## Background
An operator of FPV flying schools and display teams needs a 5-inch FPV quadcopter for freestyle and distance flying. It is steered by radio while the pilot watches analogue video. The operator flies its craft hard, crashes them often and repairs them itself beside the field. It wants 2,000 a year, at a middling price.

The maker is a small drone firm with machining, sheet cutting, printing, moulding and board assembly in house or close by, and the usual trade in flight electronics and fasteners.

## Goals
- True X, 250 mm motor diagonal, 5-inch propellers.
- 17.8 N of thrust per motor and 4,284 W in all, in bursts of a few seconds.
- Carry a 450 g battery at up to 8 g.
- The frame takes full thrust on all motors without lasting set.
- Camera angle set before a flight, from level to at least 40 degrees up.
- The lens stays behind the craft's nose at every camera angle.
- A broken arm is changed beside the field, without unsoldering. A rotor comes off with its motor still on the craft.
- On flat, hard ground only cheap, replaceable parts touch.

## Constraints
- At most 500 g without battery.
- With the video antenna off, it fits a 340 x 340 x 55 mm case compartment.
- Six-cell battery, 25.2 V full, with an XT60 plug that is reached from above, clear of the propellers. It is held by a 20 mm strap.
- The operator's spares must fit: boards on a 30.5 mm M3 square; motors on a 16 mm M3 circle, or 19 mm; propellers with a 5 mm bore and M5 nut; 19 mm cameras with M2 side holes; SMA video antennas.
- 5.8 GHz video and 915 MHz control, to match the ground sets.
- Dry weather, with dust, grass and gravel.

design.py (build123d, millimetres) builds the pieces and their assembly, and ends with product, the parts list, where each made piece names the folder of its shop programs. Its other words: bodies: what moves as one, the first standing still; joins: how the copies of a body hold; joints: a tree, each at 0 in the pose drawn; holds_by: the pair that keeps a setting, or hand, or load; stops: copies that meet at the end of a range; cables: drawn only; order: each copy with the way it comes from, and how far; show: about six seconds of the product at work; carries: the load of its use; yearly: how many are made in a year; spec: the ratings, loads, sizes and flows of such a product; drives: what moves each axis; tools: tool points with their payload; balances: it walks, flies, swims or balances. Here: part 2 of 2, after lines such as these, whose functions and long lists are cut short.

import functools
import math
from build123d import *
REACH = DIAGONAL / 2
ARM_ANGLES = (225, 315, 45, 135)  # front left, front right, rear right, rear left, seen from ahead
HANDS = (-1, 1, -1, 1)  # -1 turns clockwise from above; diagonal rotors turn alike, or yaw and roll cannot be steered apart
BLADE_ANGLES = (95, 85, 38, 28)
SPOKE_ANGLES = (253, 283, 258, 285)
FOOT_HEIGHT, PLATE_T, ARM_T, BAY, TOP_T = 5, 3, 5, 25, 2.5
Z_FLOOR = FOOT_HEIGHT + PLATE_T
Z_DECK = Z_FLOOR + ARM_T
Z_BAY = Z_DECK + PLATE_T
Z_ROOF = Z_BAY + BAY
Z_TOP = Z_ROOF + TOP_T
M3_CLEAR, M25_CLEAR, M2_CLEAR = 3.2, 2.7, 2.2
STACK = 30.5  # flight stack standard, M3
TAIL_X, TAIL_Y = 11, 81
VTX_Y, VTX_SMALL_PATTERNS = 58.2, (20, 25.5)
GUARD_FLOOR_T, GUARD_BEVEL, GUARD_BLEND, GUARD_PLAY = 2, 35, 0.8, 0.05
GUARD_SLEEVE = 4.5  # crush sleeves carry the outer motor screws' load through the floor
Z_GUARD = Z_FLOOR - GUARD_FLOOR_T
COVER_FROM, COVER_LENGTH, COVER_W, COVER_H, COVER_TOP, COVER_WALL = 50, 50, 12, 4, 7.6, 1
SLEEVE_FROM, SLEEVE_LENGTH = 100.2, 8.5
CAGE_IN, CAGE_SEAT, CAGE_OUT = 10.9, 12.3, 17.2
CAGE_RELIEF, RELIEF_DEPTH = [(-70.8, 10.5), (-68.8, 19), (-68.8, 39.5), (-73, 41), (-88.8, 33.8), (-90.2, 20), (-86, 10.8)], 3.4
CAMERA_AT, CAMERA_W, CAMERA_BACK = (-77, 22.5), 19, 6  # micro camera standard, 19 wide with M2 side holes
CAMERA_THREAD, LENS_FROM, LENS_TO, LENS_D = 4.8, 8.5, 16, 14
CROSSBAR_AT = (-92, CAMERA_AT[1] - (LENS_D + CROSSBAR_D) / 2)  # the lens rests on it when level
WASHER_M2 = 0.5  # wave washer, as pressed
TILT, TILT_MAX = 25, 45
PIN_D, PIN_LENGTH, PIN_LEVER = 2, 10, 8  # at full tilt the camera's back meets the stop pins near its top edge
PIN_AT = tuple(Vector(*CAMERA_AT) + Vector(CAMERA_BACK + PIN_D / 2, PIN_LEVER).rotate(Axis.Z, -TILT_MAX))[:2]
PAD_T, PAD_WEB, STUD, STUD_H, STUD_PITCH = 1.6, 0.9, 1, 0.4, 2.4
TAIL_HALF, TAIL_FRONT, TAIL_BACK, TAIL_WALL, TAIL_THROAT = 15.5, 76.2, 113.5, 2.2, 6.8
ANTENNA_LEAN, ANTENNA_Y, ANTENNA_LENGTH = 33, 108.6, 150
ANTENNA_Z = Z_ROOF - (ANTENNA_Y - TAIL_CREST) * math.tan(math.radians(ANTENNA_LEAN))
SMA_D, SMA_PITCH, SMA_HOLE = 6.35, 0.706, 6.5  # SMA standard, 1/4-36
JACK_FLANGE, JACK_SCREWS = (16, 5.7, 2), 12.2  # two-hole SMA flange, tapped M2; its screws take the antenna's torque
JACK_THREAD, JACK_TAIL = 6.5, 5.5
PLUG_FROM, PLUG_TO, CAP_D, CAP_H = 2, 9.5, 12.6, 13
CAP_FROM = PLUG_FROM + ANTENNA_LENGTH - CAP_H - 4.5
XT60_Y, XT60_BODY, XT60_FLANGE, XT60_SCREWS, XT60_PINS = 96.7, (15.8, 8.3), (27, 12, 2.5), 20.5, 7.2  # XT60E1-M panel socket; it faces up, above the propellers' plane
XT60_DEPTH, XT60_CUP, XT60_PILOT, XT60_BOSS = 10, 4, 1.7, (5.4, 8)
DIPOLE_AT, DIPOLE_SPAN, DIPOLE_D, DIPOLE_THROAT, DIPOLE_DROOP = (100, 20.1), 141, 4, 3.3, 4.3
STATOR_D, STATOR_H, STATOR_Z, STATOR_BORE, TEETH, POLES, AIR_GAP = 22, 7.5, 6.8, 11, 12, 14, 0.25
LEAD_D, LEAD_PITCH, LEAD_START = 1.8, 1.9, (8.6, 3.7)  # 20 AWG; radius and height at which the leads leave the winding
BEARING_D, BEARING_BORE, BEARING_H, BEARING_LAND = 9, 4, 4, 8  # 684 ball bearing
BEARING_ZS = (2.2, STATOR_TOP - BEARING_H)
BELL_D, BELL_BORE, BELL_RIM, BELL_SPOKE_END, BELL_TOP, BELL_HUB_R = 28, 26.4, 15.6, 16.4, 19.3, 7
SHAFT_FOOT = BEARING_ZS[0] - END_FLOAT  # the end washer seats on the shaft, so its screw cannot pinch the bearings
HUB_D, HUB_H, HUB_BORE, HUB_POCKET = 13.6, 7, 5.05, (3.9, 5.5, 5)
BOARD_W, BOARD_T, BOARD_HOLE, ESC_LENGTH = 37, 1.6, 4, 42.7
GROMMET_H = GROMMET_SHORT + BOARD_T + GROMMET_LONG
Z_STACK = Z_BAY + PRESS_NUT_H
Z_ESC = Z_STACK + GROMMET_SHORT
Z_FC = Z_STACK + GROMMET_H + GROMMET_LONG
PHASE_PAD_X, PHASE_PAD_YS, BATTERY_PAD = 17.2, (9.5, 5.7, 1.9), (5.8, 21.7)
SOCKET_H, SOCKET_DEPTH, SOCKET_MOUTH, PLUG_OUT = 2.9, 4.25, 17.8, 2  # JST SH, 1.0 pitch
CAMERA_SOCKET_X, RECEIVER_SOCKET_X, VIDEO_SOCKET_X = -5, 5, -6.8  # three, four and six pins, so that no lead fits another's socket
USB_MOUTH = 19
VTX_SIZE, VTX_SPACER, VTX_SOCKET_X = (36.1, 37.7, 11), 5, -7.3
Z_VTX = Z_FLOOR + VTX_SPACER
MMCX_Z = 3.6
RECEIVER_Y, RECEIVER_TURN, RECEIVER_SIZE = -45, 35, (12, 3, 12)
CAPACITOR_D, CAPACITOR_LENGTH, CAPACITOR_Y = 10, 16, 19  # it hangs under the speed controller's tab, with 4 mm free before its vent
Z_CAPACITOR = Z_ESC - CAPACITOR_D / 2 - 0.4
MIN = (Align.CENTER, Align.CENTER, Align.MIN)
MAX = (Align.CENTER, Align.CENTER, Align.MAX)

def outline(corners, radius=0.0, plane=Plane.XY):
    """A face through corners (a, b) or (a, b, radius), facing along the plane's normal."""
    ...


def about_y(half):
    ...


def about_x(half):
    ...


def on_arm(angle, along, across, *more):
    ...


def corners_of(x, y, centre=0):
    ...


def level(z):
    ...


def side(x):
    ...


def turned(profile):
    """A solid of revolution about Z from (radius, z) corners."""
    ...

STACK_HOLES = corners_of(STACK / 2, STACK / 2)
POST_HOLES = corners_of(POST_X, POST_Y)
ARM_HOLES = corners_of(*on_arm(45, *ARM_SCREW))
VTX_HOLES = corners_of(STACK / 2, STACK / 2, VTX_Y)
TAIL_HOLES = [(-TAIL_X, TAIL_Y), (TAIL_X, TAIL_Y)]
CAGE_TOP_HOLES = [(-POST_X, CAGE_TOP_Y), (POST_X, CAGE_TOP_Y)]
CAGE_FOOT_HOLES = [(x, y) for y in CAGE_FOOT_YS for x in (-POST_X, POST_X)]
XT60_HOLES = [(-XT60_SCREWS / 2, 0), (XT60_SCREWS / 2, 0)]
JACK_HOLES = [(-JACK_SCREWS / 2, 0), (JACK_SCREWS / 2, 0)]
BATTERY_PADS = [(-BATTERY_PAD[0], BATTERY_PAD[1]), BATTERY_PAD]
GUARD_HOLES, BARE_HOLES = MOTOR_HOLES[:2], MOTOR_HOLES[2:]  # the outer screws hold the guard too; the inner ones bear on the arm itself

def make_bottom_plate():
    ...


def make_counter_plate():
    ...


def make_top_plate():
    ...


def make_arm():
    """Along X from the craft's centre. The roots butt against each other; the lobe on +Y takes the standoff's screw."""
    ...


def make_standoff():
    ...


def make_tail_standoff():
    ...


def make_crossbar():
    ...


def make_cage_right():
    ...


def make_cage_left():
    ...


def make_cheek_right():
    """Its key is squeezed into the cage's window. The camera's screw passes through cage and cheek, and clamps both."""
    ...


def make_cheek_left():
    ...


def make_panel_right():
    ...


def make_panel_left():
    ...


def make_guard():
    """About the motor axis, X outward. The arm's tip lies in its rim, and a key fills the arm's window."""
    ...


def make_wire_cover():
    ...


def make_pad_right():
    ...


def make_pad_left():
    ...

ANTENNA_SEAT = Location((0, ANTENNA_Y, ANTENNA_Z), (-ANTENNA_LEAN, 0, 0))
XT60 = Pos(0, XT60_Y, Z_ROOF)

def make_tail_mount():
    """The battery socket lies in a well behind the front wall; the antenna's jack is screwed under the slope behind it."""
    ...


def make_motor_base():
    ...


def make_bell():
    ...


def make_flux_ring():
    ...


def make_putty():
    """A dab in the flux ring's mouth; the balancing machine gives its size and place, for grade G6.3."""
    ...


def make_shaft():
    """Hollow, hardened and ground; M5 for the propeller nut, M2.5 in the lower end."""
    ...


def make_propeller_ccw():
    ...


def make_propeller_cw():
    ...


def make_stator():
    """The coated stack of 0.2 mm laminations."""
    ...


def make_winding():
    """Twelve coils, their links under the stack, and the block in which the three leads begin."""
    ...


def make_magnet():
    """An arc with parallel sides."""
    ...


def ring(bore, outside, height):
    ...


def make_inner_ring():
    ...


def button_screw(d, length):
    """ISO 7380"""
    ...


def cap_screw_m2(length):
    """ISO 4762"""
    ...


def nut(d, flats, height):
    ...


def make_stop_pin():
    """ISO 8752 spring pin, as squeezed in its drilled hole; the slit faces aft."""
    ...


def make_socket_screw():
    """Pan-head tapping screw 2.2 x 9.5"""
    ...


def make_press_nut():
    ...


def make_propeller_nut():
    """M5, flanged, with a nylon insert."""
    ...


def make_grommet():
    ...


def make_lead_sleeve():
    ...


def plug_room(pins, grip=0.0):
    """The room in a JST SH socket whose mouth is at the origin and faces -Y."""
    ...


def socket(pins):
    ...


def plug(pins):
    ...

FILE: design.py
def make_usb_socket():
    """USB-C receptacle; its mouth faces -Y."""
    with BuildPart() as part:
        with BuildSketch(Plane.XZ):
            with Locations((0, 1.63)):
                RectangleRounded(8.94, 3.26, 1.3)
        extrude(amount=-7.35)
        with BuildSketch(Plane.XZ):
            with Locations((0, 1.63)):
                RectangleRounded(8.34, 2.56, 1.1)
                Rectangle(6.7, 0.7, mode=Mode.SUBTRACT)
        extrude(amount=-6.2, mode=Mode.SUBTRACT)
    return part.part


def make_flight_controller():
    with BuildPart() as board:
        with BuildSketch():
            RectangleRounded(BOARD_W, BOARD_W, (BOARD_W - STACK) / 2)
            with Locations(*STACK_HOLES):
                Circle(BOARD_HOLE / 2, mode=Mode.SUBTRACT)
        extrude(amount=BOARD_T)
    return board.part


def make_speed_controller():
    """Four channels: twenty-four transistors, four processors, four gate drivers, a shunt and the harness socket."""
    edge = BOARD_W / 2
    with BuildPart() as board:
        with BuildSketch():
            add(outline(about_y([(edge, -edge, 3), (edge, edge, 3), (10, edge, 1), (9, ESC_LENGTH - edge, 1.5)])))
            with Locations(*STACK_HOLES):
                Circle(BOARD_HOLE / 2, mode=Mode.SUBTRACT)
        extrude(amount=BOARD_T)
        for z, align in ((BOARD_T, MIN), (0, MAX)):
            with Locations((0, 0, z)):
                with GridLocations(24, 5.6, 2, 4):
                    Box(6, 5, 1, align=align)
                with Locations(*[(x, 14.8) for x in (-8.4, -2.8, 2.8, 8.4)]):
                    Box(5, 6, 1, align=align)
                with GridLocations(8, 9, 2, 2):
                    Box(4, 4, 0.9, align=align)
                with GridLocations(2.2, 1, 7, 1):
                    Box(1.25, 2, 1.2, align=align)
        with Locations((0, -14, 0)):
            Box(6.4, 3.2, 0.8, align=MAX)
        with Locations((0, -SOCKET_MOUTH, BOARD_T)):
            add(socket(8))
    return board.part


def make_phase_pad():
    with BuildPart() as pad:
        extrude(Face.make_rect(2.5, 3), 0.4, taper=30)
    return pad.part


def make_battery_pad():
    with BuildPart() as pad:
        extrude(Face.make_rect(5, 4.4), 0.4, taper=30)
    return pad.part


def make_capacitor():
    with BuildPart() as can:
        r = CAPACITOR_D / 2
        add(turned([(0, 0), (r, 0, 0.5), (r, 1.6), (r - 0.5, 2.2), (r, 2.8), (r, CAPACITOR_LENGTH, 0.5), (0, CAPACITOR_LENGTH)]))
    return can.part


def make_capacitor_bed():
    """A bead of silicone between the can and the speed controller's tab takes the vibration off the leads."""
    with BuildPart() as bed:
        with Locations((0, CAPACITOR_Y, Z_ESC)):
            Box(6, ESC_LENGTH - BOARD_W / 2 - CAPACITOR_Y, 2, align=(Align.CENTER, Align.MIN, Align.MAX))
        add(CAPACITOR * make_capacitor(), mode=Mode.SUBTRACT)
    return bed.part


def make_transmitter():
    wide, long, high = VTX_SIZE
    with BuildPart() as unit:
        with BuildSketch():
            RectangleRounded(wide, long, 2.8)
            with Locations(*STACK_HOLES):
                Circle(3.15 / 2, mode=Mode.SUBTRACT)
        extrude(amount=BOARD_T)
        with BuildSketch(level(BOARD_T)):
            Rectangle(wide, 21)
            with Locations((0, 2.4)):
                Rectangle(21, long - 4.8)
        extrude(amount=high - BOARD_T)
        with Locations((0, 0, high)):
            with GridLocations(3.2, 1, 11, 1):
                Box(1.8, long, 4.5, align=MAX, mode=Mode.SUBTRACT)
        with Locations((VTX_SOCKET_X, -long / 2, BOARD_T)):
            add(socket(5))
        with Locations(Location((0, long / 2, MMCX_Z), (90, 0, 0))):  # MMCX socket
            Cylinder(1.2, 3, align=MIN, mode=Mode.SUBTRACT)
    return unit.part


def make_mmcx_plug():
    with BuildPart() as part:
        add(turned([(0, -3), (1.205, -3), (1.205, 0), (1.8, 0), (1.8, 2.5), (1.3, 2.5), (1.3, 5), (0, 5)]))
    return part.part


def make_receiver():
    wide, thick, high = RECEIVER_SIZE
    with BuildPart() as unit:
        Box(wide, thick - 0.7, high, align=MIN)
        with BuildSketch(Plane.XZ.offset(thick / 2 - 0.35)):
            for x, z, a, b in ((2, 3.2, 5.5, 4.5), (-3, 7.2, 3, 1.5), (2.5, 7.2, 4, 1.5), (-1, 10.1, 8, 2.2)):
                with Locations((x, z)):
                    Rectangle(a, b)
        extrude(amount=0.7)
    return unit.part


def make_camera():
    """About its pivot, looking along -Y."""
    half = CAMERA_W / 2
    square = lambda h, r, y: outline(about_y([(h, -h), (h, h)]), r, Plane.XZ.offset(-y))
    with BuildPart() as case:
        extrude(square(half, 1, CAMERA_BACK), CAMERA_BACK + 3)
        loft([square(half, 1, -3), square(7.4, 6.4, -LENS_FROM)], ruled=True)
        with Locations((0, -3, 0)):
            Box(CAMERA_W, 8, 3.2)
        rib = extrude(outline([(6, -3), (12.8, -3), (12.8, -4), (8.6, -LENS_FROM), (6, -LENS_FROM)]), 0.45, both=True, mode=Mode.PRIVATE)
        add([rib.rotate(Axis.Y, 45 + 90 * k) for k in range(4)])
        with Locations(Location((half, 0, 0), (0, -90, 0)), Location((-half, 0, 0), (0, 90, 0))):
            Cylinder(1, CAMERA_THREAD, align=MIN, mode=Mode.SUBTRACT)
        add(plug_room(3).moved(CAMERA_SOCKET), mode=Mode.SUBTRACT)
    return case.part


CAMERA_SOCKET = Location((0, CAMERA_BACK, 3.5), (0, 0, 180))


def make_lens():
    """M12 lens, 2.1 mm; along +Z from the camera's front."""
    r, long = LENS_D / 2, LENS_TO - LENS_FROM
    with BuildPart() as lens:
        add(turned([(0, 0), (r, 0), (r, 1.6), (6, 1.6), (6, 3), (r, 3.6), (r, long - 0.4), (r - 0.4, long), (r - 1, long), (4, long - 1), (0, long - 1)]))
        with Locations((0, 0, 3.5)):
            with PolarLocations(r, 20):
                Box(0.6, 0.9, 2.4, align=MIN, mode=Mode.SUBTRACT)
    return lens.part


def make_lens_glass():
    with BuildPart() as glass:
        with BuildSketch(Plane.XZ):
            with BuildLine():
                RadiusArc((3.8, 0), (0, 0.9), -9)
                Polyline((0, 0.9), (0, 0), (3.8, 0))
            make_face()
        revolve(axis=Axis.Z)
    return glass.part


def make_antenna_jack():
    """Flanged SMA jack of the pigtail; z = 0 is the outside of the wall."""
    with BuildPart() as jack:
        with BuildSketch(level(-TAIL_WALL)):
            SlotOverall(*JACK_FLANGE[:2])
            with Locations(*JACK_HOLES):
                Circle(1, mode=Mode.SUBTRACT)
        extrude(amount=-JACK_FLANGE[2])
        add(turned([(0, -TAIL_WALL - JACK_TAIL), (1.6, -TAIL_WALL - JACK_TAIL), (1.6, -TAIL_WALL), (SMA_D / 2, -TAIL_WALL), (SMA_D / 2, JACK_THREAD - 0.4), (SMA_D / 2 - 0.4, JACK_THREAD), (0, JACK_THREAD)]))
    return jack.part


def make_antenna_plug():
    with BuildPart() as part:
        with Locations((0, 0, PLUG_FROM + 1.5)):
            add(nut(1, 8, PLUG_TO - PLUG_FROM - 1.5))
        add(turned([(0, PLUG_FROM), (3.9, PLUG_FROM), (3.9, PLUG_TO), (0, PLUG_TO)]))
        Cylinder(SMA_D / 2, JACK_THREAD, align=MIN, mode=Mode.SUBTRACT)
    return part.part


def make_antenna_stem():
    with BuildPart() as stem:
        add(turned([(0, PLUG_TO), (2.85, PLUG_TO), (2.85, 17), (2.5, 17.6), (2.5, 20.5), (1.95, 21.2), (1.95, CAP_FROM), (0, CAP_FROM)]))
    return stem.part


def make_antenna_cap():
    top, r = PLUG_FROM + ANTENNA_LENGTH, CAP_D / 2
    with BuildPart() as cap:
        add(turned([(0, CAP_FROM), (3, CAP_FROM), (3.3, top - CAP_H - 1), (r + 0.2, top - CAP_H, 0.4), (r + 0.2, top - CAP_H + 1.5), (r, top - CAP_H + 1.7), (r - 0.1, top, 1.5), (0, top)]))
        with Locations((0, 0, top - CAP_H + 2.5)):
            with PolarLocations(r + 0.5, 12):
                Cylinder(0.85, CAP_H, align=MIN, mode=Mode.SUBTRACT)
    return cap.part


def make_dipole():
    """915 MHz T antenna along X: a moulded middle, two whips and their end sleeves."""
    middle, tip, sleeve = 19, DIPOLE_SPAN / 2, 14
    with BuildPart() as half:
        with BuildLine() as path:
            bow = TangentArc((middle, 0, 0), (tip - sleeve, 0, 1.7 - DIPOLE_DROOP), tangent=(1, 0, 0))
        with BuildSketch(side(middle)):
            Circle(1)
        sweep(path=path.line)
        with BuildSketch(Plane(bow @ 1, z_dir=bow % 1)):
            Circle(1.65)
        extrude(amount=sleeve)
        fillet(half.edges().filter_by(GeomType.CIRCLE).sort_by(Axis.X)[-1], 1)
    with BuildPart() as dipole:
        Cylinder(DIPOLE_D / 2, 2 * middle, rotation=(0, 90, 0))
        with PolarLocations(0, 2):
            add(half.part)
            with Locations((TAIL_HALF + 0.1, 0, 0)):
                Cylinder(2.4, middle - TAIL_HALF, rotation=(0, 90, 0), align=MIN)
    return dipole.part


def make_battery_socket():
    """XT60E1-M; z = 0 is the flange's underside, and the battery's plug comes from +Z."""
    wide, high = XT60_BODY
    keyed = lambda w, h, z: outline(about_x([(-w / 2, h / 2, 0.7), (w / 2 - 2.6, h / 2, 0.7), (w / 2, h / 2 - 2.6, 0.7)]), plane=level(z))
    with BuildPart() as body:
        with BuildSketch():
            RectangleRounded(*XT60_FLANGE[:2], 3)
            with Locations(*XT60_HOLES):
                Circle(M25_CLEAR / 2, mode=Mode.SUBTRACT)
        extrude(amount=XT60_FLANGE[2])
        extrude(keyed(wide, high, 0), -XT60_DEPTH)
        extrude(keyed(wide - 2.2, high - 1.6, XT60_FLANGE[2]), -8, mode=Mode.SUBTRACT)
        with Locations((0, 0, -XT60_DEPTH - XT60_CUP)):
            with GridLocations(XT60_PINS, 1, 2, 1):
                Cylinder(1.75, XT60_DEPTH + XT60_CUP + 1.5, align=MIN)
    return body.part


# ---------------------------------------------------------------- places
MOTORS = [Rot(0, 0, a) * Pos(REACH, 0, Z_DECK) for a in ARM_ANGLES]
BELLS = [m * Rot(0, 0, s - a) for m, s, a in zip(MOTORS, SPOKE_ANGLES, ARM_ANGLES)]
HUBS = [m * Pos(0, 0, BELL_TOP) * Rot(0, 0, b - a) for m, b, a in zip(MOTORS, BLADE_ANGLES, ARM_ANGLES)]
ARMS = [Rot(0, 0, a) * (Pos(0, 0, Z_FLOOR) if h < 0 else Pos(0, 0, Z_DECK) * Rot(180, 0, 0)) for a, h in zip(ARM_ANGLES, HANDS)]
CAMERA = Pos(0, *CAMERA_AT) * Rot(-TILT, 0, 0)
LENS = CAMERA * Pos(0, -LENS_FROM, 0) * Rot(90, 0, 0)
RECEIVER = Pos(0, RECEIVER_Y, Z_BAY) * Rot(0, 0, RECEIVER_TURN)
CAPACITOR = Pos(0, CAPACITOR_Y, Z_CAPACITOR) * Rot(-90, 0, 0)
MMCX = Pos(0, VTX_Y + VTX_SIZE[1] / 2, Z_VTX + MMCX_Z) * Rot(-90, 0, 0)
ESC_SOCKET = Pos(0, -SOCKET_MOUTH, Z_ESC + BOARD_T)
FC_HARNESS = Pos(0, -SOCKET_MOUTH, Z_FC) * Rot(0, 180, 0)
FC_CAMERA = Pos(CAMERA_SOCKET_X, -SOCKET_MOUTH, Z_FC + BOARD_T)
FC_RECEIVER = Pos(RECEIVER_SOCKET_X, -SOCKET_MOUTH, Z_FC + BOARD_T)
FC_VIDEO = Pos(VIDEO_SOCKET_X, SOCKET_MOUTH, Z_FC + BOARD_T) * Rot(0, 0, 180)
VTX_SOCKET = Pos(VTX_SOCKET_X, VTX_Y - VTX_SIZE[1] / 2, Z_VTX + BOARD_T)


def from_below(points, z=FOOT_HEIGHT):
    return [Pos(*p, z) * Rot(180, 0, 0) for p in points]


def from_sides(x):
    return [Pos(s * x, 0, 0) * Rot(0, s * 90, 0) for s in (-1, 1)]


if __name__ == "__main__":
    arm, guard, cover, sleeve, standoff, tail_standoff = make_arm(), make_guard(), make_wire_cover(), make_lead_sleeve(), make_standoff(), make_tail_standoff()
    base, stator, winding, bell, flux_ring, magnet, shaft = make_motor_base(), make_stator(), make_winding(), make_bell(), make_flux_ring(), make_magnet(), make_shaft()
    outer_ring, inner_ring, shaft_washer, shaft_screw = ring(6, BEARING_D, BEARING_H), make_inner_ring(), ring(M25_CLEAR, 5, 0.5), button_screw(2.5, 5)
    clockwise, anticlockwise, propeller_nut = make_propeller_cw(), make_propeller_ccw(), make_propeller_nut()
    m3 = {length: button_screw(3, length) for length in (8, 10, 12, 16, 30)}
    press_nut, m3_nut, grommet, spacer = make_press_nut(), nut(3, 5.5, 2.4), make_grommet(), nut(3, 5.5, VTX_SPACER)
    camera_screw, camera_washer, socket_screw, jack_screw = cap_screw_m2(8), ring(M2_CLEAR, 5, WASHER_M2), make_socket_screw(), cap_screw_m2(5)
    phase_pad, battery_pad, plugs = make_phase_pad(), make_battery_pad(), {pins: plug(pins) for pins in (3, 4, 5, 6, 8)}
    stop_pin, putty, guard_sleeve = make_stop_pin(), make_putty(), ring(M3_CLEAR, GUARD_SLEEVE, GUARD_FLOOR_T)
    assembly = Compound(children=[
        Pos(0, 0, FOOT_HEIGHT) * make_bottom_plate(),  # Bottom plate-1
        *[place * arm for place in ARMS],  # Arm
        Pos(0, 0, Z_DECK) * make_counter_plate(),  # Counter plate-1
        *[Pos(*p, Z_BAY) * press_nut for p in ARM_HOLES + STACK_HOLES],  # Press nut
        *[place * m3[10] for place in from_below(ARM_HOLES, Z_FLOOR)],  # Arm screw
        *[place * m3[30] for place in from_below(STACK_HOLES)],  # Stack screw
        *[place * m3[16] for place in from_below(POST_HOLES)],  # Standoff screw
        *[Pos(*p, Z_BAY) * Rot(0, 0, 30) * standoff for p in POST_HOLES],  # Standoff
        *[Pos(*p, Z_FLOOR) * Rot(0, 0, 30) * tail_standoff for p in TAIL_HOLES],  # Tail standoff
        *[place * m3[8] for place in from_below(TAIL_HOLES + CAGE_FOOT_HOLES)],  # Floor screw
        Pos(0, 0, Z_ROOF) * make_top_plate(),  # Top plate-1
        *[Pos(*p, Z_TOP) * m3[8] for p in POST_HOLES + TAIL_HOLES + CAGE_TOP_HOLES],  # Top screw
        Pos(0, 0, Z_TOP) * make_pad_left(),  # Battery pad left-1
        Pos(0, 0, Z_TOP) * make_pad_right(),  # Battery pad right-1
        Location() * make_panel_left(),  # Side panel left-1
        Location() * make_panel_right(),  # Side panel right-1
        *[Rot(0, 0, a) * Pos(REACH, 0, 0) * guard for a in ARM_ANGLES],  # Tip guard
        *[Rot(0, 0, a) * Pos(COVER_FROM, 0, Z_DECK) * cover for a in ARM_ANGLES],  # Wire cover
        *[Rot(0, 0, a) * Pos(SLEEVE_FROM, 0, Z_DECK) * sleeve for a in ARM_ANGLES],  # Lead sleeve
        *[m * base for m in MOTORS],  # Motor base
        *[m * stator for m in MOTORS],  # Stator
        *[m * winding for m in MOTORS],  # Winding
        *[m * Pos(0, 0, z) * outer_ring for m in MOTORS for z in BEARING_ZS],  # Bearing outer ring
        *[m * Pos(0, 0, z) * inner_ring for m in MOTORS for z in BEARING_ZS],  # Bearing inner ring
        *[b * bell for b in BELLS],  # Bell
        *[b * flux_ring for b in BELLS],  # Flux ring
        *[b * Rot(0, 0, 360 * k / POLES) * magnet for b in BELLS for k in range(POLES)],  # Magnet
        *[b * putty for b in BELLS],  # Balancing putty
        *[b * shaft for b in BELLS],  # Shaft
        *[m * Pos(0, 0, SHAFT_FOOT - 0.5) * shaft_washer for m in MOTORS],  # Shaft washer
        *[m * Pos(0, 0, SHAFT_FOOT - 0.5) * Rot(180, 0, 0) * shaft_screw for m in MOTORS],  # Shaft screw
        *[m * place * m3[8] for m in MOTORS for place in from_below(BARE_HOLES, -ARM_T)],  # Motor screw
        *[m * Pos(*p, Z_GUARD - Z_DECK) * guard_sleeve for m in MOTORS for p in GUARD_HOLES],  # Guard sleeve
        *[m * place * m3[10] for m in MOTORS for place in from_below(GUARD_HOLES, Z_GUARD - Z_DECK)],  # Guard screw
        *[hub * clockwise for hub, hand in zip(HUBS, HANDS) if hand < 0],  # Propeller clockwise
        *[hub * anticlockwise for hub, hand in zip(HUBS, HANDS) if hand > 0],  # Propeller anticlockwise
        *[hub * Pos(0, 0, HUB_H) * Rot(0, 0, 30) * propeller_nut for hub in HUBS],  # Propeller nut
        Location() * make_cage_left(),  # Cage left-1
        Location() * make_cage_right(),  # Cage right-1
        Location() * make_cheek_left(),  # Cheek left-1
        Location() * make_cheek_right(),  # Cheek right-1
        Pos(-CAGE_IN, *CROSSBAR_AT) * Rot(0, 90, 0) * make_crossbar(),  # Crossbar-1
        *[Pos(0, *CROSSBAR_AT) * place * m3[12] for place in from_sides(CAGE_OUT)],  # Crossbar screw
        *[Pos(0, *PIN_AT) * place * stop_pin for place in from_sides(CAGE_OUT - PIN_LENGTH)],  # Stop pin
        CAMERA * make_camera(),  # Camera-1
        LENS * make_lens(),  # Lens-1
        LENS * Pos(0, 0, LENS_TO - LENS_FROM - 1) * make_lens_glass(),  # Lens glass-1
        *[CAMERA * place * camera_washer for place in from_sides(CAGE_OUT - RELIEF_DEPTH)],  # Camera washer
        *[CAMERA * place * camera_screw for place in from_sides(CAGE_OUT - RELIEF_DEPTH + WASHER_M2)],  # Camera screw
        *[place * grommet for place in [Pos(*p, Z_STACK) for p in STACK_HOLES] + from_below(STACK_HOLES, Z_STACK + 2 * GROMMET_H)],  # Grommet
        Pos(0, 0, Z_ESC) * make_speed_controller(),  # Speed controller-1
        *[Pos(*p, Z_ESC + BOARD_T) * phase_pad for y in PHASE_PAD_YS for p in corners_of(PHASE_PAD_X, y)],  # Phase pad
        *[place * battery_pad for place in [Pos(*p, Z_ESC + BOARD_T) for p in BATTERY_PADS] + from_below(BATTERY_PADS, Z_ESC)],  # Battery terminal
        CAPACITOR * make_capacitor(),  # Capacitor-1
        Location() * make_capacitor_bed(),  # Capacitor bed-1
        Pos(0, 0, Z_FC) * make_flight_controller(),  # Flight controller-1
        FC_HARNESS * socket(8),  # Harness socket-1
        FC_CAMERA * socket(3),  # Camera socket-1
        FC_RECEIVER * socket(4),  # Radio socket-1
        FC_VIDEO * socket(6),  # Video socket-1
        Pos(USB_MOUTH, 0, Z_FC + BOARD_T) * Rot(0, 0, 90) * make_usb_socket(),  # USB socket-1
        *[place * plugs[8] for place in (ESC_SOCKET, FC_HARNESS)],  # Harness plug
        *[place * plugs[3] for place in (CAMERA * CAMERA_SOCKET, FC_CAMERA)],  # Camera plug
        FC_RECEIVER * plugs[4],  # Radio plug-1
        FC_VIDEO * plugs[6],  # Video plug-1
        VTX_SOCKET * plugs[5],  # Transmitter plug-1
        *[Pos(*p, Z_STACK + 2 * GROMMET_H) * m3_nut for p in STACK_HOLES],  # Stack nut
        Pos(0, VTX_Y, Z_VTX) * make_transmitter(),  # Video transmitter-1
        *[Pos(*p, Z_FLOOR) * Rot(0, 0, 30) * spacer for p in VTX_HOLES],  # Transmitter spacer
        *[place * m3[12] for place in from_below(VTX_HOLES)],  # Transmitter screw
        *[Pos(*p, Z_VTX + BOARD_T) * Rot(0, 0, 30) * m3_nut for p in VTX_HOLES],  # Transmitter nut
        MMCX * make_mmcx_plug(),  # Pigtail plug-1
        RECEIVER * make_receiver(),  # Receiver-1
        Location() * make_tail_mount(),  # Tail mount-1
        XT60 * make_battery_socket(),  # Battery socket-1
        *[XT60 * Pos(*p, XT60_FLANGE[2]) * socket_screw for p in XT60_HOLES],  # Socket screw
        ANTENNA_SEAT * make_antenna_jack(),  # Antenna jack-1
        *[ANTENNA_SEAT * Pos(p) * jack_screw for p in JACK_HOLES],  # Jack screw
        ANTENNA_SEAT * make_antenna_plug(),  # Antenna plug-1
        ANTENNA_SEAT * make_antenna_stem(),  # Antenna stem-1
        ANTENNA_SEAT * make_antenna_cap(),  # Antenna cap-1
        Pos(0, *DIPOLE_AT) * make_dipole(),  # Dipole-1
    ])


# ---------------------------------------------------------------- product
def copies(name, count, first=1):
    return [f"{name}-{k}" for k in range(first, first + count)]


def made(folder, material, finish):
    return {"folder": folder, "material": material, "finish": finish}


def unit(name, material, finish, grams, **more):
    return {"bought": name, "material": material, "finish": finish, "grams": grams, **more}


def thread(male, d, pitch, start, end):
    return {"male": male, "d": d, "pitch": pitch, "from": list(start), "to": list(end)}


def at(place, *point):
    return [round(v, 2) for v in (place * Pos(*point)).position]


def way(place, *direction):
    return [round(v, 3) for v in (place * Pos(*direction)).position - place.position]


ROTORS = ("front left", "front right", "rear right", "rear left")
PROPELLERS = ("Propeller clockwise-1", "Propeller anticlockwise-1", "Propeller clockwise-2", "Propeller anticlockwise-2")
UP, DOWN, AHEAD, AFT, LEFT, RIGHT = [0, 0, 1], [0, 0, -1], [0, -1, 0], [0, 1, 0], [-1, 0, 0], [1, 0, 0]
CARBON_SHEET = "T300 3K carbon twill"
CARBON = "phenolic laminate"
BLACK, GREEN, YELLOW, STEEL = "#23252b plastic", "#5f8f6c paint", "#f2e21c plastic", "stainless steel"
MOTOR_SET = "wound stator of brushless motor 2207.5, 12 teeth, 1950 KV, 25.2 V 45.4 A"
ESC = "four-in-one speed controller 60 A, 2 to 6 cells, with current sensor"
FPV_CAMERA = "FPV camera 19 mm, 1/3 inch CMOS, 2.1 mm lens, 5 to 30 V 0.5 W"
ANTENNA = "video antenna 5.8 GHz RHCP 150 mm, SMA"

pieces = {
    "Bottom plate": made("bottom_plate", CARBON, BLACK),
    "Counter plate": made("counter_plate", "FR4", BLACK),  # glass-epoxy: phenolic laminate would yield here little above full thrust
    "Top plate": made("top_plate", CARBON, "#343842 plastic"),
    "Arm": made("arm", CARBON, BLACK),
    "Standoff": made("standoff", "aluminium 6061-T6", "black anodised aluminium"),
    "Tail standoff": made("tail_standoff", "aluminium 6061-T6", "black anodised aluminium"),
    "Crossbar": made("crossbar", "aluminium 6061-T6", "#c4201c anodised aluminium"),
    "Cage left": made("cage_left", "aluminium 7075-T6", "#2c2f38 anodised aluminium"),
    "Cage right": made("cage_right", "aluminium 7075-T6", "#2c2f38 anodised aluminium"),
    "Cheek left": made("cheek_left", "TPU", YELLOW),
    "Cheek right": made("cheek_right", "TPU", YELLOW),
    "Tail mount": made("tail_mount", "TPU", YELLOW),
    "Tip guard": made("tip_guard", "TPU", "#1e2129 plastic"),
    "Side panel left": made("panel_left", "PC-ABS", "#30343e plastic"),
    "Side panel right": made("panel_right", "PC-ABS", "#30343e plastic"),
    "Wire cover": made("wire_cover", "PC", "#33353b plastic"),
    "Battery pad left": made("pad_left", "rubber EPDM", "#2a2c33 rubber"),
    "Battery pad right": made("pad_right", "rubber EPDM", "#2a2c33 rubber"),
    "Motor base": made("motor_base", "aluminium 7075-T6", "#5f8f6c anodised aluminium"),
    "Bell": made("bell", "aluminium 7075-T6", "#5f8f6c anodised aluminium"),
    "Flux ring": made("flux_ring", "mild steel S235", GREEN),
    "Shaft": made("shaft", "stainless steel 420", STEEL),
    "Flight controller": made("flight_controller", "FR4", "black plastic"),
    **{f"Propeller {hand}": unit(f"three-blade propeller 5 x 4 inch, {hand}, 5 mm bore, polycarbonate", "PC", "#8b8890 plastic", 4.2) for hand in ("clockwise", "anticlockwise")},
    "Stator": unit(MOTOR_SET, "steel", "#2f5a45 paint", 8),
    "Winding": unit(MOTOR_SET, "copper", "copper", 5),
    "Magnet": unit("arc magnet N52H, rotor of brushless motor 2207.5", "steel", "nickel", 0.26),
    "Balancing putty": unit("two-part epoxy balancing putty", "resin", "#2f6fb5 plastic", 0.02),

    "Bearing outer ring": {"bought": "BEARING 684"},
    "Bearing inner ring": {"bought": "BEARING 684"},
    "Shaft washer": unit("small washer ISO 7092 M2.5, 2.7 x 5 x 0.5", "stainless steel", STEEL, 0.06),
    "Shaft screw": {"bought": "ISO7380 M2.5x5"},
    "Propeller nut": unit("flanged lock nut M5 with nylon insert, 8 across flats, aluminium", "aluminium", "#8fb59c anodised aluminium", 0.7, threads=[thread(False, 5, 0.8, (0, 0, 0), (0, 0, 5.2))]),
    "Lead sleeve": unit("heat-shrink sleeve 6 mm", "rubber", "#2b2f3a rubber", 0.1),
    "Press nut": {"bought": "CLINCH M3"},
    **{name: {"bought": f"ISO7380 M3x{length}", "finish": STEEL} for name, length in (
        ("Top screw", 8), ("Floor screw", 8), ("Motor screw", 8), ("Guard screw", 10), ("Transmitter screw", 12), ("Crossbar screw", 12), ("Arm screw", 10), ("Standoff screw", 16), ("Stack screw", 30))},
    **{name: unit("nylon nut M3, DIN 934", "PA6", "black plastic", 0.06, threads=[thread(False, 3, 0.5, (0, 0, 0), (0, 0, 2.4))]) for name in ("Stack nut", "Transmitter nut")},
    "Transmitter spacer": unit("hexagon spacer M3 x 5, tapped through, aluminium", "aluminium", "black anodised aluminium", 0.26, threads=[thread(False, 3, 0.5, (0, 0, 0), (0, 0, VTX_SPACER))]),
    "Guard sleeve": unit("round spacer 3.2 x 4.5 x 2, aluminium", "aluminium", "black anodised aluminium", 0.04),
    "Grommet": unit("silicone stack grommet M3 6 x 7", "silicone", "black rubber", 0.15),
    "Camera": unit(FPV_CAMERA, "ABS", "#17181c plastic", 4.5, threads=[thread(False, 2, 0.4, (s * CAMERA_W / 2, 0, 0), (s * (CAMERA_W / 2 - CAMERA_THREAD), 0, 0)) for s in (-1, 1)]),
    "Lens": unit(FPV_CAMERA, "aluminium", "#121216 plastic", 2.5),
    "Lens glass": unit(FPV_CAMERA, "glass", "#1b1a2c plastic", 0.1),
    "Camera screw": {"bought": "ISO4762 M2x8"},
    "Stop pin": unit("slotted spring pin ISO 8752 2 x 10", "spring steel", "blackened steel", 0.15),
    "Camera washer": {"bought": "DIN137 M2"},
    "Speed controller": unit(ESC, "FR4", "#1a1c1e plastic", 20.5),
    "Phase pad": unit(ESC, "copper", "tin", 0.02),
    "Battery terminal": unit(ESC, "copper", "tin", 0.08),
    "Capacitor": unit("low-ESR capacitor 680 uF 35 V, 10 x 16", "aluminium", "#15151a plastic", 2.2),
    "Capacitor bed": unit("neutral-cure RTV silicone", "silicone", "white rubber", 0.05),
    "Harness socket": unit("JST SH socket SM08B-SRSS-TB", "PA6", "#eee8d8 plastic", 0.2),
    "Camera socket": unit("JST SH socket SM03B-SRSS-TB", "PA6", "#eee8d8 plastic", 0.1),
    "Radio socket": unit("JST SH socket SM04B-SRSS-TB", "PA6", "#eee8d8 plastic", 0.1),
    "Video socket": unit("JST SH socket SM06B-SRSS-TB", "PA6", "#eee8d8 plastic", 0.15),
    "USB socket": unit("USB-C receptacle USB4110", "stainless steel", STEEL, 0.6),
    "Harness plug": unit("JST SH plug SHR-08V", "PA6", "white plastic", 0.1),
    "Camera plug": unit("JST SH plug SHR-03V", "PA6", "white plastic", 0.05),
    "Radio plug": unit("JST SH plug SHR-04V", "PA6", "white plastic", 0.05),
    "Video plug": unit("JST SH plug SHR-06V", "PA6", "white plastic", 0.07),
    "Transmitter plug": unit("JST SH plug SHR-05V", "PA6", "white plastic", 0.06),
    "Video transmitter": unit("video transmitter 5.8 GHz 3 W, 7 to 36 V, MMCX, with heat sink", "aluminium", "#202226 anodised aluminium", 16),
    "Receiver": unit("radio receiver 915 MHz, 5 V 100 mA, sleeved", "FR4", "#4b5460 plastic", 0.6),
    "Pigtail plug": unit("MMCX plug for RG178", "brass", "gold", 0.4),
    "Antenna jack": unit("SMA jack with two-hole flange, on 65 mm of RG178", "brass", "gold", 3, threads=[
        thread(True, SMA_D, SMA_PITCH, (0, 0, 0), (0, 0, JACK_THREAD)), *[thread(False, 2, 0.4, (*p, -TAIL_WALL), (*p, -TAIL_WALL - JACK_FLANGE[2])) for p in JACK_HOLES]]),
    "Jack screw": {"bought": "ISO4762 M2x5"},
    "Antenna plug": unit(ANTENNA, "brass", "gold", 2.2, threads=[thread(False, SMA_D, SMA_PITCH, (0, 0, PLUG_FROM), (0, 0, JACK_THREAD))]),
    "Antenna stem": unit(ANTENNA, "copper", "#22262c plastic", 4.5),
    "Antenna cap": unit(ANTENNA, "PC-ABS", "#737b8e plastic", 1.5),
    "Dipole": unit("receiver T antenna 915 MHz", "TPU", "#2a2d33 plastic", 3),
    "Battery socket": unit("XT60E1-M panel socket, 60 A, 180 A burst", "PA6", "#f0c020 plastic", 5),
    "Socket screw": {"bought": "TAPPING 2.2x9.5"},
}


def rotor_body(k):
    n = k + 1
    return [f"Bell-{n}", f"Flux ring-{n}", f"Balancing putty-{n}", f"Shaft-{n}", f"Shaft washer-{n}", f"Shaft screw-{n}", PROPELLERS[k], f"Propeller nut-{n}",
            *copies("Bearing inner ring", 2, 2 * k + 1), *copies("Magnet", POLES, POLES * k + 1)]


def motor_joins(k):
    n = k + 1
    return [[f"Stator-{n}", f"Motor base-{n}", "glue"], [f"Flux ring-{n}", f"Bell-{n}", "glue"], [f"Balancing putty-{n}", f"Flux ring-{n}", "glue"], [f"Shaft-{n}", f"Bell-{n}", "press"],
            [f"Wire cover-{n}", f"Arm-{n}", "glue"],  # double-sided tape
            [f"Shaft screw-{n}", f"Shaft-{n}", "glue"],  # removable thread lock
            *[[screw_, f"Motor base-{n}", "glue"] for name in ("Motor screw", "Guard screw") for screw_ in copies(name, 2, 2 * k + 1)],  # removable thread lock
            *[[bearing, f"Motor base-{n}", "press"] for bearing in copies("Bearing outer ring", 2, 2 * k + 1)],
            *[[magnet, f"Flux ring-{n}", "glue"] for magnet in copies("Magnet", POLES, POLES * k + 1)]]


PLUGGED = [("Harness plug-1", "Speed controller-1"), ("Harness plug-2", "Harness socket-1"), ("Camera plug-1", "Camera-1"), ("Camera plug-2", "Camera socket-1"),
           ("Radio plug-1", "Radio socket-1"), ("Video plug-1", "Video socket-1"), ("Transmitter plug-1", "Video transmitter-1"), ("Pigtail plug-1", "Video transmitter-1")]
FC_SOCKETS = ["Camera socket-1", "Radio socket-1", "Video socket-1", "USB socket-1"]
joins = [*[[nut_, "Counter plate-1", "press"] for nut_ in copies("Press nut", 8)], *[join for k in range(4) for join in motor_joins(k)],
         *[[a, b, "press"] for a, b in PLUGGED],  # plugs that pull out by hand, held by friction ribs or a snap ring
         *[[s, "Flight controller-1", "solder"] for s in FC_SOCKETS + ["Harness socket-1"]],
         ["Battery pad left-1", "Top plate-1", "glue"], ["Battery pad right-1", "Top plate-1", "glue"],  # adhesive backing
         ["Receiver-1", "Counter plate-1", "glue"], ["Capacitor bed-1", "Speed controller-1", "glue"], ["Capacitor-1", "Capacitor bed-1", "glue"], ["Dipole-1", "Tail mount-1", "snap"],
         ["Stop pin-1", "Cage left-1", "press"], ["Stop pin-2", "Cage right-1", "press"],
         ["Lens-1", "Camera-1", "glue"], ["Lens glass-1", "Lens-1", "glue"],  # the camera comes with its lens screwed in and locked
         *[[pad, "Speed controller-1", "solder"] for pad in copies("Phase pad", 12) + copies("Battery terminal", 4)]]  # the board's own tinned pads


def put(names, direction=None, travel=30):
    step = {"put": [names] if isinstance(names, str) else names}
    return step | {"from": direction, "travel": travel} if direction else step


def motor_steps(k):
    n, lower, upper = k + 1, 2 * k + 1, 2 * k + 2
    return [{"group": f"rotor {n}", "steps": [put(f"Bell-{n}"), put(f"Shaft-{n}", DOWN, 35), put(f"Flux ring-{n}", DOWN, 20), put(copies("Magnet", POLES, POLES * k + 1), DOWN, 20),
                                              put(f"Balancing putty-{n}", DOWN, 10)]},  # the rotor is balanced once its glue has set
            # Both bearings are pressed into the bare base by their outer rings, and the rotor slides in: no press force crosses the balls.
            {"group": f"motor {n}", "steps": [
                put(f"Motor base-{n}"), put([f"Bearing outer ring-{lower}", f"Bearing inner ring-{lower}"], DOWN, 12), put([f"Bearing outer ring-{upper}", f"Bearing inner ring-{upper}"], UP, 12),
                put([f"Stator-{n}", f"Winding-{n}"], UP, 20), put(f"@rotor {n}", UP, 25), put(f"Shaft washer-{n}", DOWN, 10), put(f"Shaft screw-{n}", DOWN, 12)]},
            put(f"@motor {n}", UP, 20)]


ANTENNA_WAY = way(ANTENNA_SEAT, 0, 0, 1)
order = [
    # The frame is built upside down on the counter plate: each arm is held by its own screw before the next comes, and each standoff by its flats for its screw.
    put("Counter plate-1"), put(copies("Press nut", 8), UP, 10), *[step for n in range(1, 5) for step in (put(f"Arm-{n}", DOWN, 20), put(f"Arm screw-{n}", DOWN, 20))],
    put("Bottom plate-1", DOWN, 20), put(copies("Stack screw", 4), DOWN, 35),
    *[step for n in range(1, 5) for step in (put(f"Standoff-{n}", UP, 30), put(f"Standoff screw-{n}", DOWN, 20))],
    *[step for n in range(1, 5) for step in (put(f"Transmitter spacer-{n}", UP, 15), put(f"Transmitter screw-{n}", DOWN, 15))],
    put(copies("Tip guard", 4), DOWN, 15), put(copies("Guard sleeve", 8), DOWN, 10),
    *[step for k in range(4) for step in (*motor_steps(k), put(copies("Motor screw", 2, 2 * k + 1) + copies("Guard screw", 2, 2 * k + 1), DOWN, 20))],
    put(copies("Lead sleeve", 4), UP, 30), put(copies("Wire cover", 4), UP, 30),
    # The capacitor is soldered and bonded to the speed controller on the bench, and floats with it on the grommets.
    {"group": "power board", "steps": [put(["Speed controller-1", *copies("Phase pad", 12), *copies("Battery terminal", 4)]), put("Capacitor bed-1", DOWN, 10),
                                       put("Capacitor-1", DOWN, 15), put(copies("Grommet", 4), UP, 10), put("Harness plug-1", AHEAD, 8)]},
    put("@power board", UP, 30),
    {"group": "transmitter", "steps": [put("Video transmitter-1"), put("Transmitter plug-1", AHEAD, 8)]}, put("@transmitter", UP, 40), put(copies("Transmitter nut", 4), UP, 15),
    # The socket comes with its leads soldered on, and the jack with its pigtail, whose loop lets the tail wait 30 mm aft while the plug goes in.
    # The tail then slides home with its standoffs, and the battery leads are soldered on top of the speed controller.
    {"group": "tail", "steps": [
        put("Tail mount-1"), {"put": ["Antenna jack-1"], "path": [way(ANTENNA_SEAT, 0, 0, -10), [0, 0, -30]]}, put(copies("Jack screw", 2), ANTENNA_WAY, 10),
        put("Battery socket-1", UP, 25), put(copies("Socket screw", 2), UP, 15), put("Dipole-1", DOWN, 20), put(copies("Tail standoff", 2), UP, 40)]},
    put("Pigtail plug-1", AFT, 12), put("@tail", AFT, 30), put(copies("Floor screw", 2), DOWN, 15),
    {"group": "control board", "steps": [put("Flight controller-1"), put(FC_SOCKETS, UP, 8), put("Harness socket-1", DOWN, 8), put(copies("Grommet", 4, 5), DOWN, 10)]},
    put("@control board", UP, 25), put(copies("Stack nut", 4), UP, 15), put(["Harness plug-2", "Camera plug-2", "Radio plug-1"], AHEAD, 8), put("Video plug-1", AFT, 8), put("Receiver-1", UP, 30),
    {"group": "nose", "steps": [
        put("Cage left-1"), put("Stop pin-1", LEFT, 15), put("Cheek left-1", RIGHT, 10), put("Crossbar-1", RIGHT, 30), put("Crossbar screw-1", LEFT, 15),
        {"group": "camera", "steps": [put(["Camera-1", "Lens-1", "Lens glass-1"]), put("Camera plug-1", way(CAMERA, 0, 1, 0), 8)]},
        put("@camera", RIGHT, 25), put("Camera washer-1", LEFT, 10), put("Camera screw-1", LEFT, 12),
        {"group": "right cage", "steps": [put("Cage right-1"), put("Stop pin-2", RIGHT, 15), put("Cheek right-1", LEFT, 10)]},
        put("@right cage", RIGHT, 15), put("Crossbar screw-2", RIGHT, 15), put("Camera washer-2", RIGHT, 10), put("Camera screw-2", RIGHT, 12)]},
    put("@nose", UP, 45), put(copies("Floor screw", 4, 3), DOWN, 15),
    put("Side panel left-1", UP, 45), put("Side panel right-1", UP, 45), put("Top plate-1", UP, 15), put(copies("Top screw", 8), UP, 15),
    put(["Battery pad left-1", "Battery pad right-1"], UP, 10), put(["Antenna plug-1", "Antenna stem-1", "Antenna cap-1"], ANTENNA_WAY, 15),
    put(list(PROPELLERS), UP, 25), put(copies("Propeller nut", 4), UP, 15),
]


def cable(d, colour, corners, first="frame"):
    """A lead along straight runs between corners, bent at a little over three diameters. Its first run moves with the first body."""
    points = [Vector(*p) for p in corners]
    runs = [(b - a).normalized() for a, b in zip(points, points[1:])]
    stops = [(points[0], runs[0])]
    for p, a, b in zip(points[1:], runs, runs[1:]):
        back = 3.3 * d * math.tan(math.acos(min(1, a.dot(b))) / 2)
        stops += [(p - a * back, a), (p + b * back, b)] if back > 0.3 else [(p, (a + b).normalized())]
    stops.append((points[-1], runs[-1]))
    return {"d": d, "finish": f"{colour} rubber",
            "through": [[first if k < 2 else "frame", [round(v, 2) for v in p], [round(v, 3) for v in t]] for k, (p, t) in enumerate(stops)]}


def phase_lead(sx, sy, k):
    """From the winding through sleeve and cover, up over the counter plate and under the side panel to its pad."""
    across, low, pad = (1 - k) * LEAD_PITCH, Z_DECK + 1.65, Z_ESC + BOARD_T + 0.4 + LEAD_D / 2
    start = Z_DECK + LEAD_START[1]
    along = [(REACH - LEAD_START[0], start), (REACH - 10.3, start), (REACH - 14.8, low), (COVER_FROM - 1.3, low), (36.5, Z_BAY + 4.4)]
    inside = ([(19.5, 22.2, pad), (19.4, 12.3, pad)], [(21.4, 21.4, pad), (21.3, 10, pad)], [(21.8, 19.1, Z_BAY + 4.6), (21.8, 9, Z_BAY + 4.6), (20.8, 4.2, pad)])[k]
    corners = [on_arm(45, u, across, z) for u, z in along] + inside + [(PHASE_PAD_X, PHASE_PAD_YS[k], pad)]
    return cable(LEAD_D, "black", [(sx * x, sy * y, z) for x, y, z in corners])


def pin(place, pins, k, out=0.0):
    return at(place, k - (pins - 1) / 2, -PLUG_OUT - out, SOCKET_H / 2)


def harness_wire(k, colour):
    (x, y, low), high = pin(ESC_SOCKET, 8, k), pin(FC_HARNESS, 8, k)[2]
    half = [(0, 0), (1.2, 0), (3.4, 0.7), (6.6, 0.7)]
    return cable(0.7, colour, [(x, y - a, low - b) for a, b in half] + [(x, y - a, high + b) for a, b in half[::-1]])


def camera_wire(k, colour):
    place, x = CAMERA * CAMERA_SOCKET, k - 1
    slack = [(x - 3, -59, 14), (x - 8, -54.5, 22), (x - 9, -56, 31), (x - 9, -46, 33), (x - 8, -38, 23)]
    return cable(0.8, colour, [pin(place, 3, 2 - k), pin(place, 3, 2 - k, 4), *slack, pin(FC_CAMERA, 3, k, 8), pin(FC_CAMERA, 3, k)], "camera")


def receiver_wire(k, colour):
    back = RECEIVER_SIZE[1] / 2 - 0.35
    return cable(0.8, colour, [at(RECEIVER, k, back, 9.5), at(RECEIVER, k, back + 4, 9.5), pin(FC_RECEIVER, 4, k, 7), pin(FC_RECEIVER, 4, k)])


def video_wire(k, colour):
    """Ground, video and control line."""
    start, end = pin(FC_VIDEO, 6, 5 - k), pin(VTX_SOCKET, 5, k)
    return cable(0.8, colour, [start, pin(FC_VIDEO, 6, 5 - k, 3), (end[0], end[1] - 3.4, start[2]), pin(VTX_SOCKET, 5, k, 3.4), end])


def transmitter_lead(s, colour):
    """Battery voltage, from the inner edge of the speed controller's terminal."""
    k, z = 3 + (s > 0), Z_ESC + BOARD_T + 0.8
    x, y, _ = knee = pin(VTX_SOCKET, 5, k, 3.4)
    return cable(0.8, colour, [(s * (BATTERY_PAD[0] - 2.3), BATTERY_PAD[1], z), (s * 2, BATTERY_PAD[1] + 4, z), (x, y, z), knee, pin(VTX_SOCKET, 5, k)])


def battery_lead(s, colour):
    """Arched under the top plate, clear of the transmitter's fins, to the side of the socket's solder cup."""
    x, y, z = s * BATTERY_PAD[0], BATTERY_PAD[1], Z_ESC + BOARD_T + 2.6
    cup, arch = at(XT60, s * XT60_PINS / 2, -1.75, -XT60_DEPTH - 2.4), Z_ROOF - 5
    return cable(4.4, colour, [(x, y, z), (x - s * 0.6, y + 5, z), (cup[0], y + 22, arch), (cup[0], TAIL_Y - 14, arch), (cup[0], TAIL_Y + 2, cup[2]), cup])


def capacitor_lead(s):
    x, y, z = s * (BATTERY_PAD[0] + 1), CAPACITOR_Y - 2.5, Z_CAPACITOR
    return cable(0.6, "grey", [(s * 2.5, CAPACITOR_Y, z), (s * 2.5, y, z), (x, y, z + 1.5), (x, BATTERY_PAD[1] - 1, Z_ESC - 0.7)])


def pigtail():
    """From the jack over the dipole, then one turn of slack in the tail's hollow, to the plug."""
    stub, high, low, r = -TAIL_WALL - JACK_TAIL, DIPOLE_AT[1] + 4.4, Z_VTX + MMCX_Z, 5.6
    y, turn = TAIL_Y + 10.2, range(1, 9)
    knee = at(ANTENNA_SEAT, 0, 0, (high - ANTENNA_Z) / math.cos(math.radians(ANTENNA_LEAN)))
    lead = cable(1.8, "brown", [at(ANTENNA_SEAT, 0, 0, stub), knee, (0, y, high)])
    for k in turn:
        (x, dy), half = on_arm(-360 * k / len(turn), r, 0), math.pi * k / len(turn)
        heading = Vector(dy, -x, (low - high) / 4 * math.sin(half)).normalized()
        lead["through"].append(["frame", [round(v, 2) for v in (x - r, y + dy, low + (high - low) * (1 + math.cos(half)) / 2)], [round(v, 3) for v in heading]])
    lead["through"].append(["frame", at(MMCX, 0, 0, 5), AHEAD])
    return lead


# Rails and their loads
# - Battery, 22.2 V (25.2 V full), 10 A in a hover, 36 A on average over the shortest flight, 180 A for seconds, held there by the flight controller: six-cell pack (not fitted), XT60 socket, two 12 AWG leads,
#   speed controller; the capacitor lies across its terminals.
# - Each motor, 45.4 A peak: one 60 A channel of the speed controller, three 20 AWG leads. The idle phase senses the rotor; braking is electric.
# - Battery voltage, 0.2 A: eight-wire harness to the flight controller, with current reading, telemetry and the four motor commands.
# - Battery voltage, 0.7 A (14 W at 21 V) on 1 A contacts: video transmitter, two wires from the speed controller's terminals; RG178 pigtail to the antenna jack.
#   Three wires from the flight controller bring ground, video and the control line, which keeps it at 25 mW until the motors are armed and air flows.
# - 9 V, 2 A, from the flight controller: spare, for a digital video unit, on the video socket's three free pins with ground and a return line.
# - 5 V, 3 A, from the flight controller: camera (0.1 A, three wires) and receiver (0.1 A, four wires; 1.13 coaxial lead to the dipole).
# - 3.3 V, 0.5 A, on the flight controller: processor, gyro, barometer, video overlay. USB feeds it on the bench; a TVS array at that socket guards supply and data.
# - Stop: the radio's arming switch, or loss of its signal, cuts all four channels; the battery plug isolates. As is usual on such craft, there is no fuse.
cables = [
    *[phase_lead(sx, sy, k) for sx in (-1, 1) for sy in (-1, 1) for k in range(3)],
    battery_lead(-1, "red"), battery_lead(1, "black"), capacitor_lead(-1), capacitor_lead(1),
    *[harness_wire(k, colour) for k, colour in enumerate(("grey", "orange", "blue", "green", "yellow", "white", "black", "red"))],
    *[camera_wire(k, colour) for k, colour in enumerate(("red", "black", "yellow"))],
    *[receiver_wire(k, colour) for k, colour in enumerate(("red", "black", "green", "white"))],
    *[video_wire(k, colour) for k, colour in enumerate(("black", "yellow", "green"))], transmitter_lead(-1, "red"), transmitter_lead(1, "black"),
    pigtail(),
    cable(1.1, "black", [at(RECEIVER, 4.5, 1.15, 2.5), at(RECEIVER, 4.5, 5, 2.5), (8.5, -25, Z_BAY + 1), (9.8, 29, Z_BAY + 1), (9.5, 40, 28), (9, 66, 28), (5, 77, 26.5),
                         (5, 88, DIPOLE_AT[1]), (5, DIPOLE_AT[0] - DIPOLE_D / 2, DIPOLE_AT[1])]),
]

product = {
    "name": "Five-inch FPV quadcopter",
    "yearly": 2000,
    "pieces": pieces,
    "bodies": {"frame": ["Bottom plate-1"], **{f"{name} rotor": rotor_body(k) for k, name in enumerate(ROTORS)},
               "camera": ["Camera-1", "Lens-1", "Lens glass-1", "Camera plug-1", *copies("Camera screw", 2), *copies("Camera washer", 2)]},
    "joins": joins,
    "joints": [*[{"name": name, "type": "hinge", "on": "frame", "moves": f"{name} rotor", "at": at(motor, 0, 0, STATOR_Z + STATOR_H / 2), "axis": [0, 0, hand]}
                 for name, motor, hand in zip(ROTORS, MOTORS, HANDS)],
               {"name": "camera tilt", "type": "hinge", "on": "frame", "moves": "camera", "at": [0, *CAMERA_AT], "axis": LEFT, "range": [-TILT, TILT_MAX - TILT],
                "holds_by": ["Camera-1", "Cheek right-1"]}],
    "stops": [{"joint": "camera tilt", "at": -TILT, "between": ["Lens-1", "Crossbar-1"]}, {"joint": "camera tilt", "at": TILT_MAX - TILT, "between": ["Camera-1", "Stop pin-2"]}],
    # 1950 rpm/V gives 4.9 mN m an ampere: 0.22 N m at 45.4 A, 0.12 at a lasting 25 A; 30,500 rpm with the propeller
    "drives": [{"joint": name, "by": [f"Stator-{k + 1}", f"Magnet-{POLES * k + 1}"], "rated": 0.12, "peak": 0.22, "speed": 183000, "brake": False} for k, name in enumerate(ROTORS)],
    "tools": [{"on": "Top plate-1", "at": [0, 0, Z_TOP + PAD_T + STUD_H], "payload_kg": 0.45}],  # the battery; it and its straps are not fitted
    "balances": True,
    "cables": cables,
    "order": order,
    "carries": [{"on": ["Battery pad left-1", "Battery pad right-1"], "newtons": 36}],  # the battery at 8 g, under full thrust
    "spec": {"grams": 456,
             "volts": 25.2, "watts": 4284,
             "loads": [{"on": f"Motor base-{k + 1}", "newtons": 17.8, "way": UP} for k in range(4)],  # 1,819 g of thrust each
             "mates": [["Bottom plate-1", "holes 30.5"], ["Arm-1", "PCD 16"]]},
    "show": [{"move": {"camera tilt": -TILT}, "seconds": 0.8}, {"move": {"camera tilt": TILT_MAX - TILT}, "seconds": 1},
             {"move": {"camera tilt": 0, **{name: 360 for name in ROTORS}}, "seconds": 1.2, "steady": True},
             {"move": {name: 2520 for name in ROTORS}, "seconds": 3, "steady": True}],
}
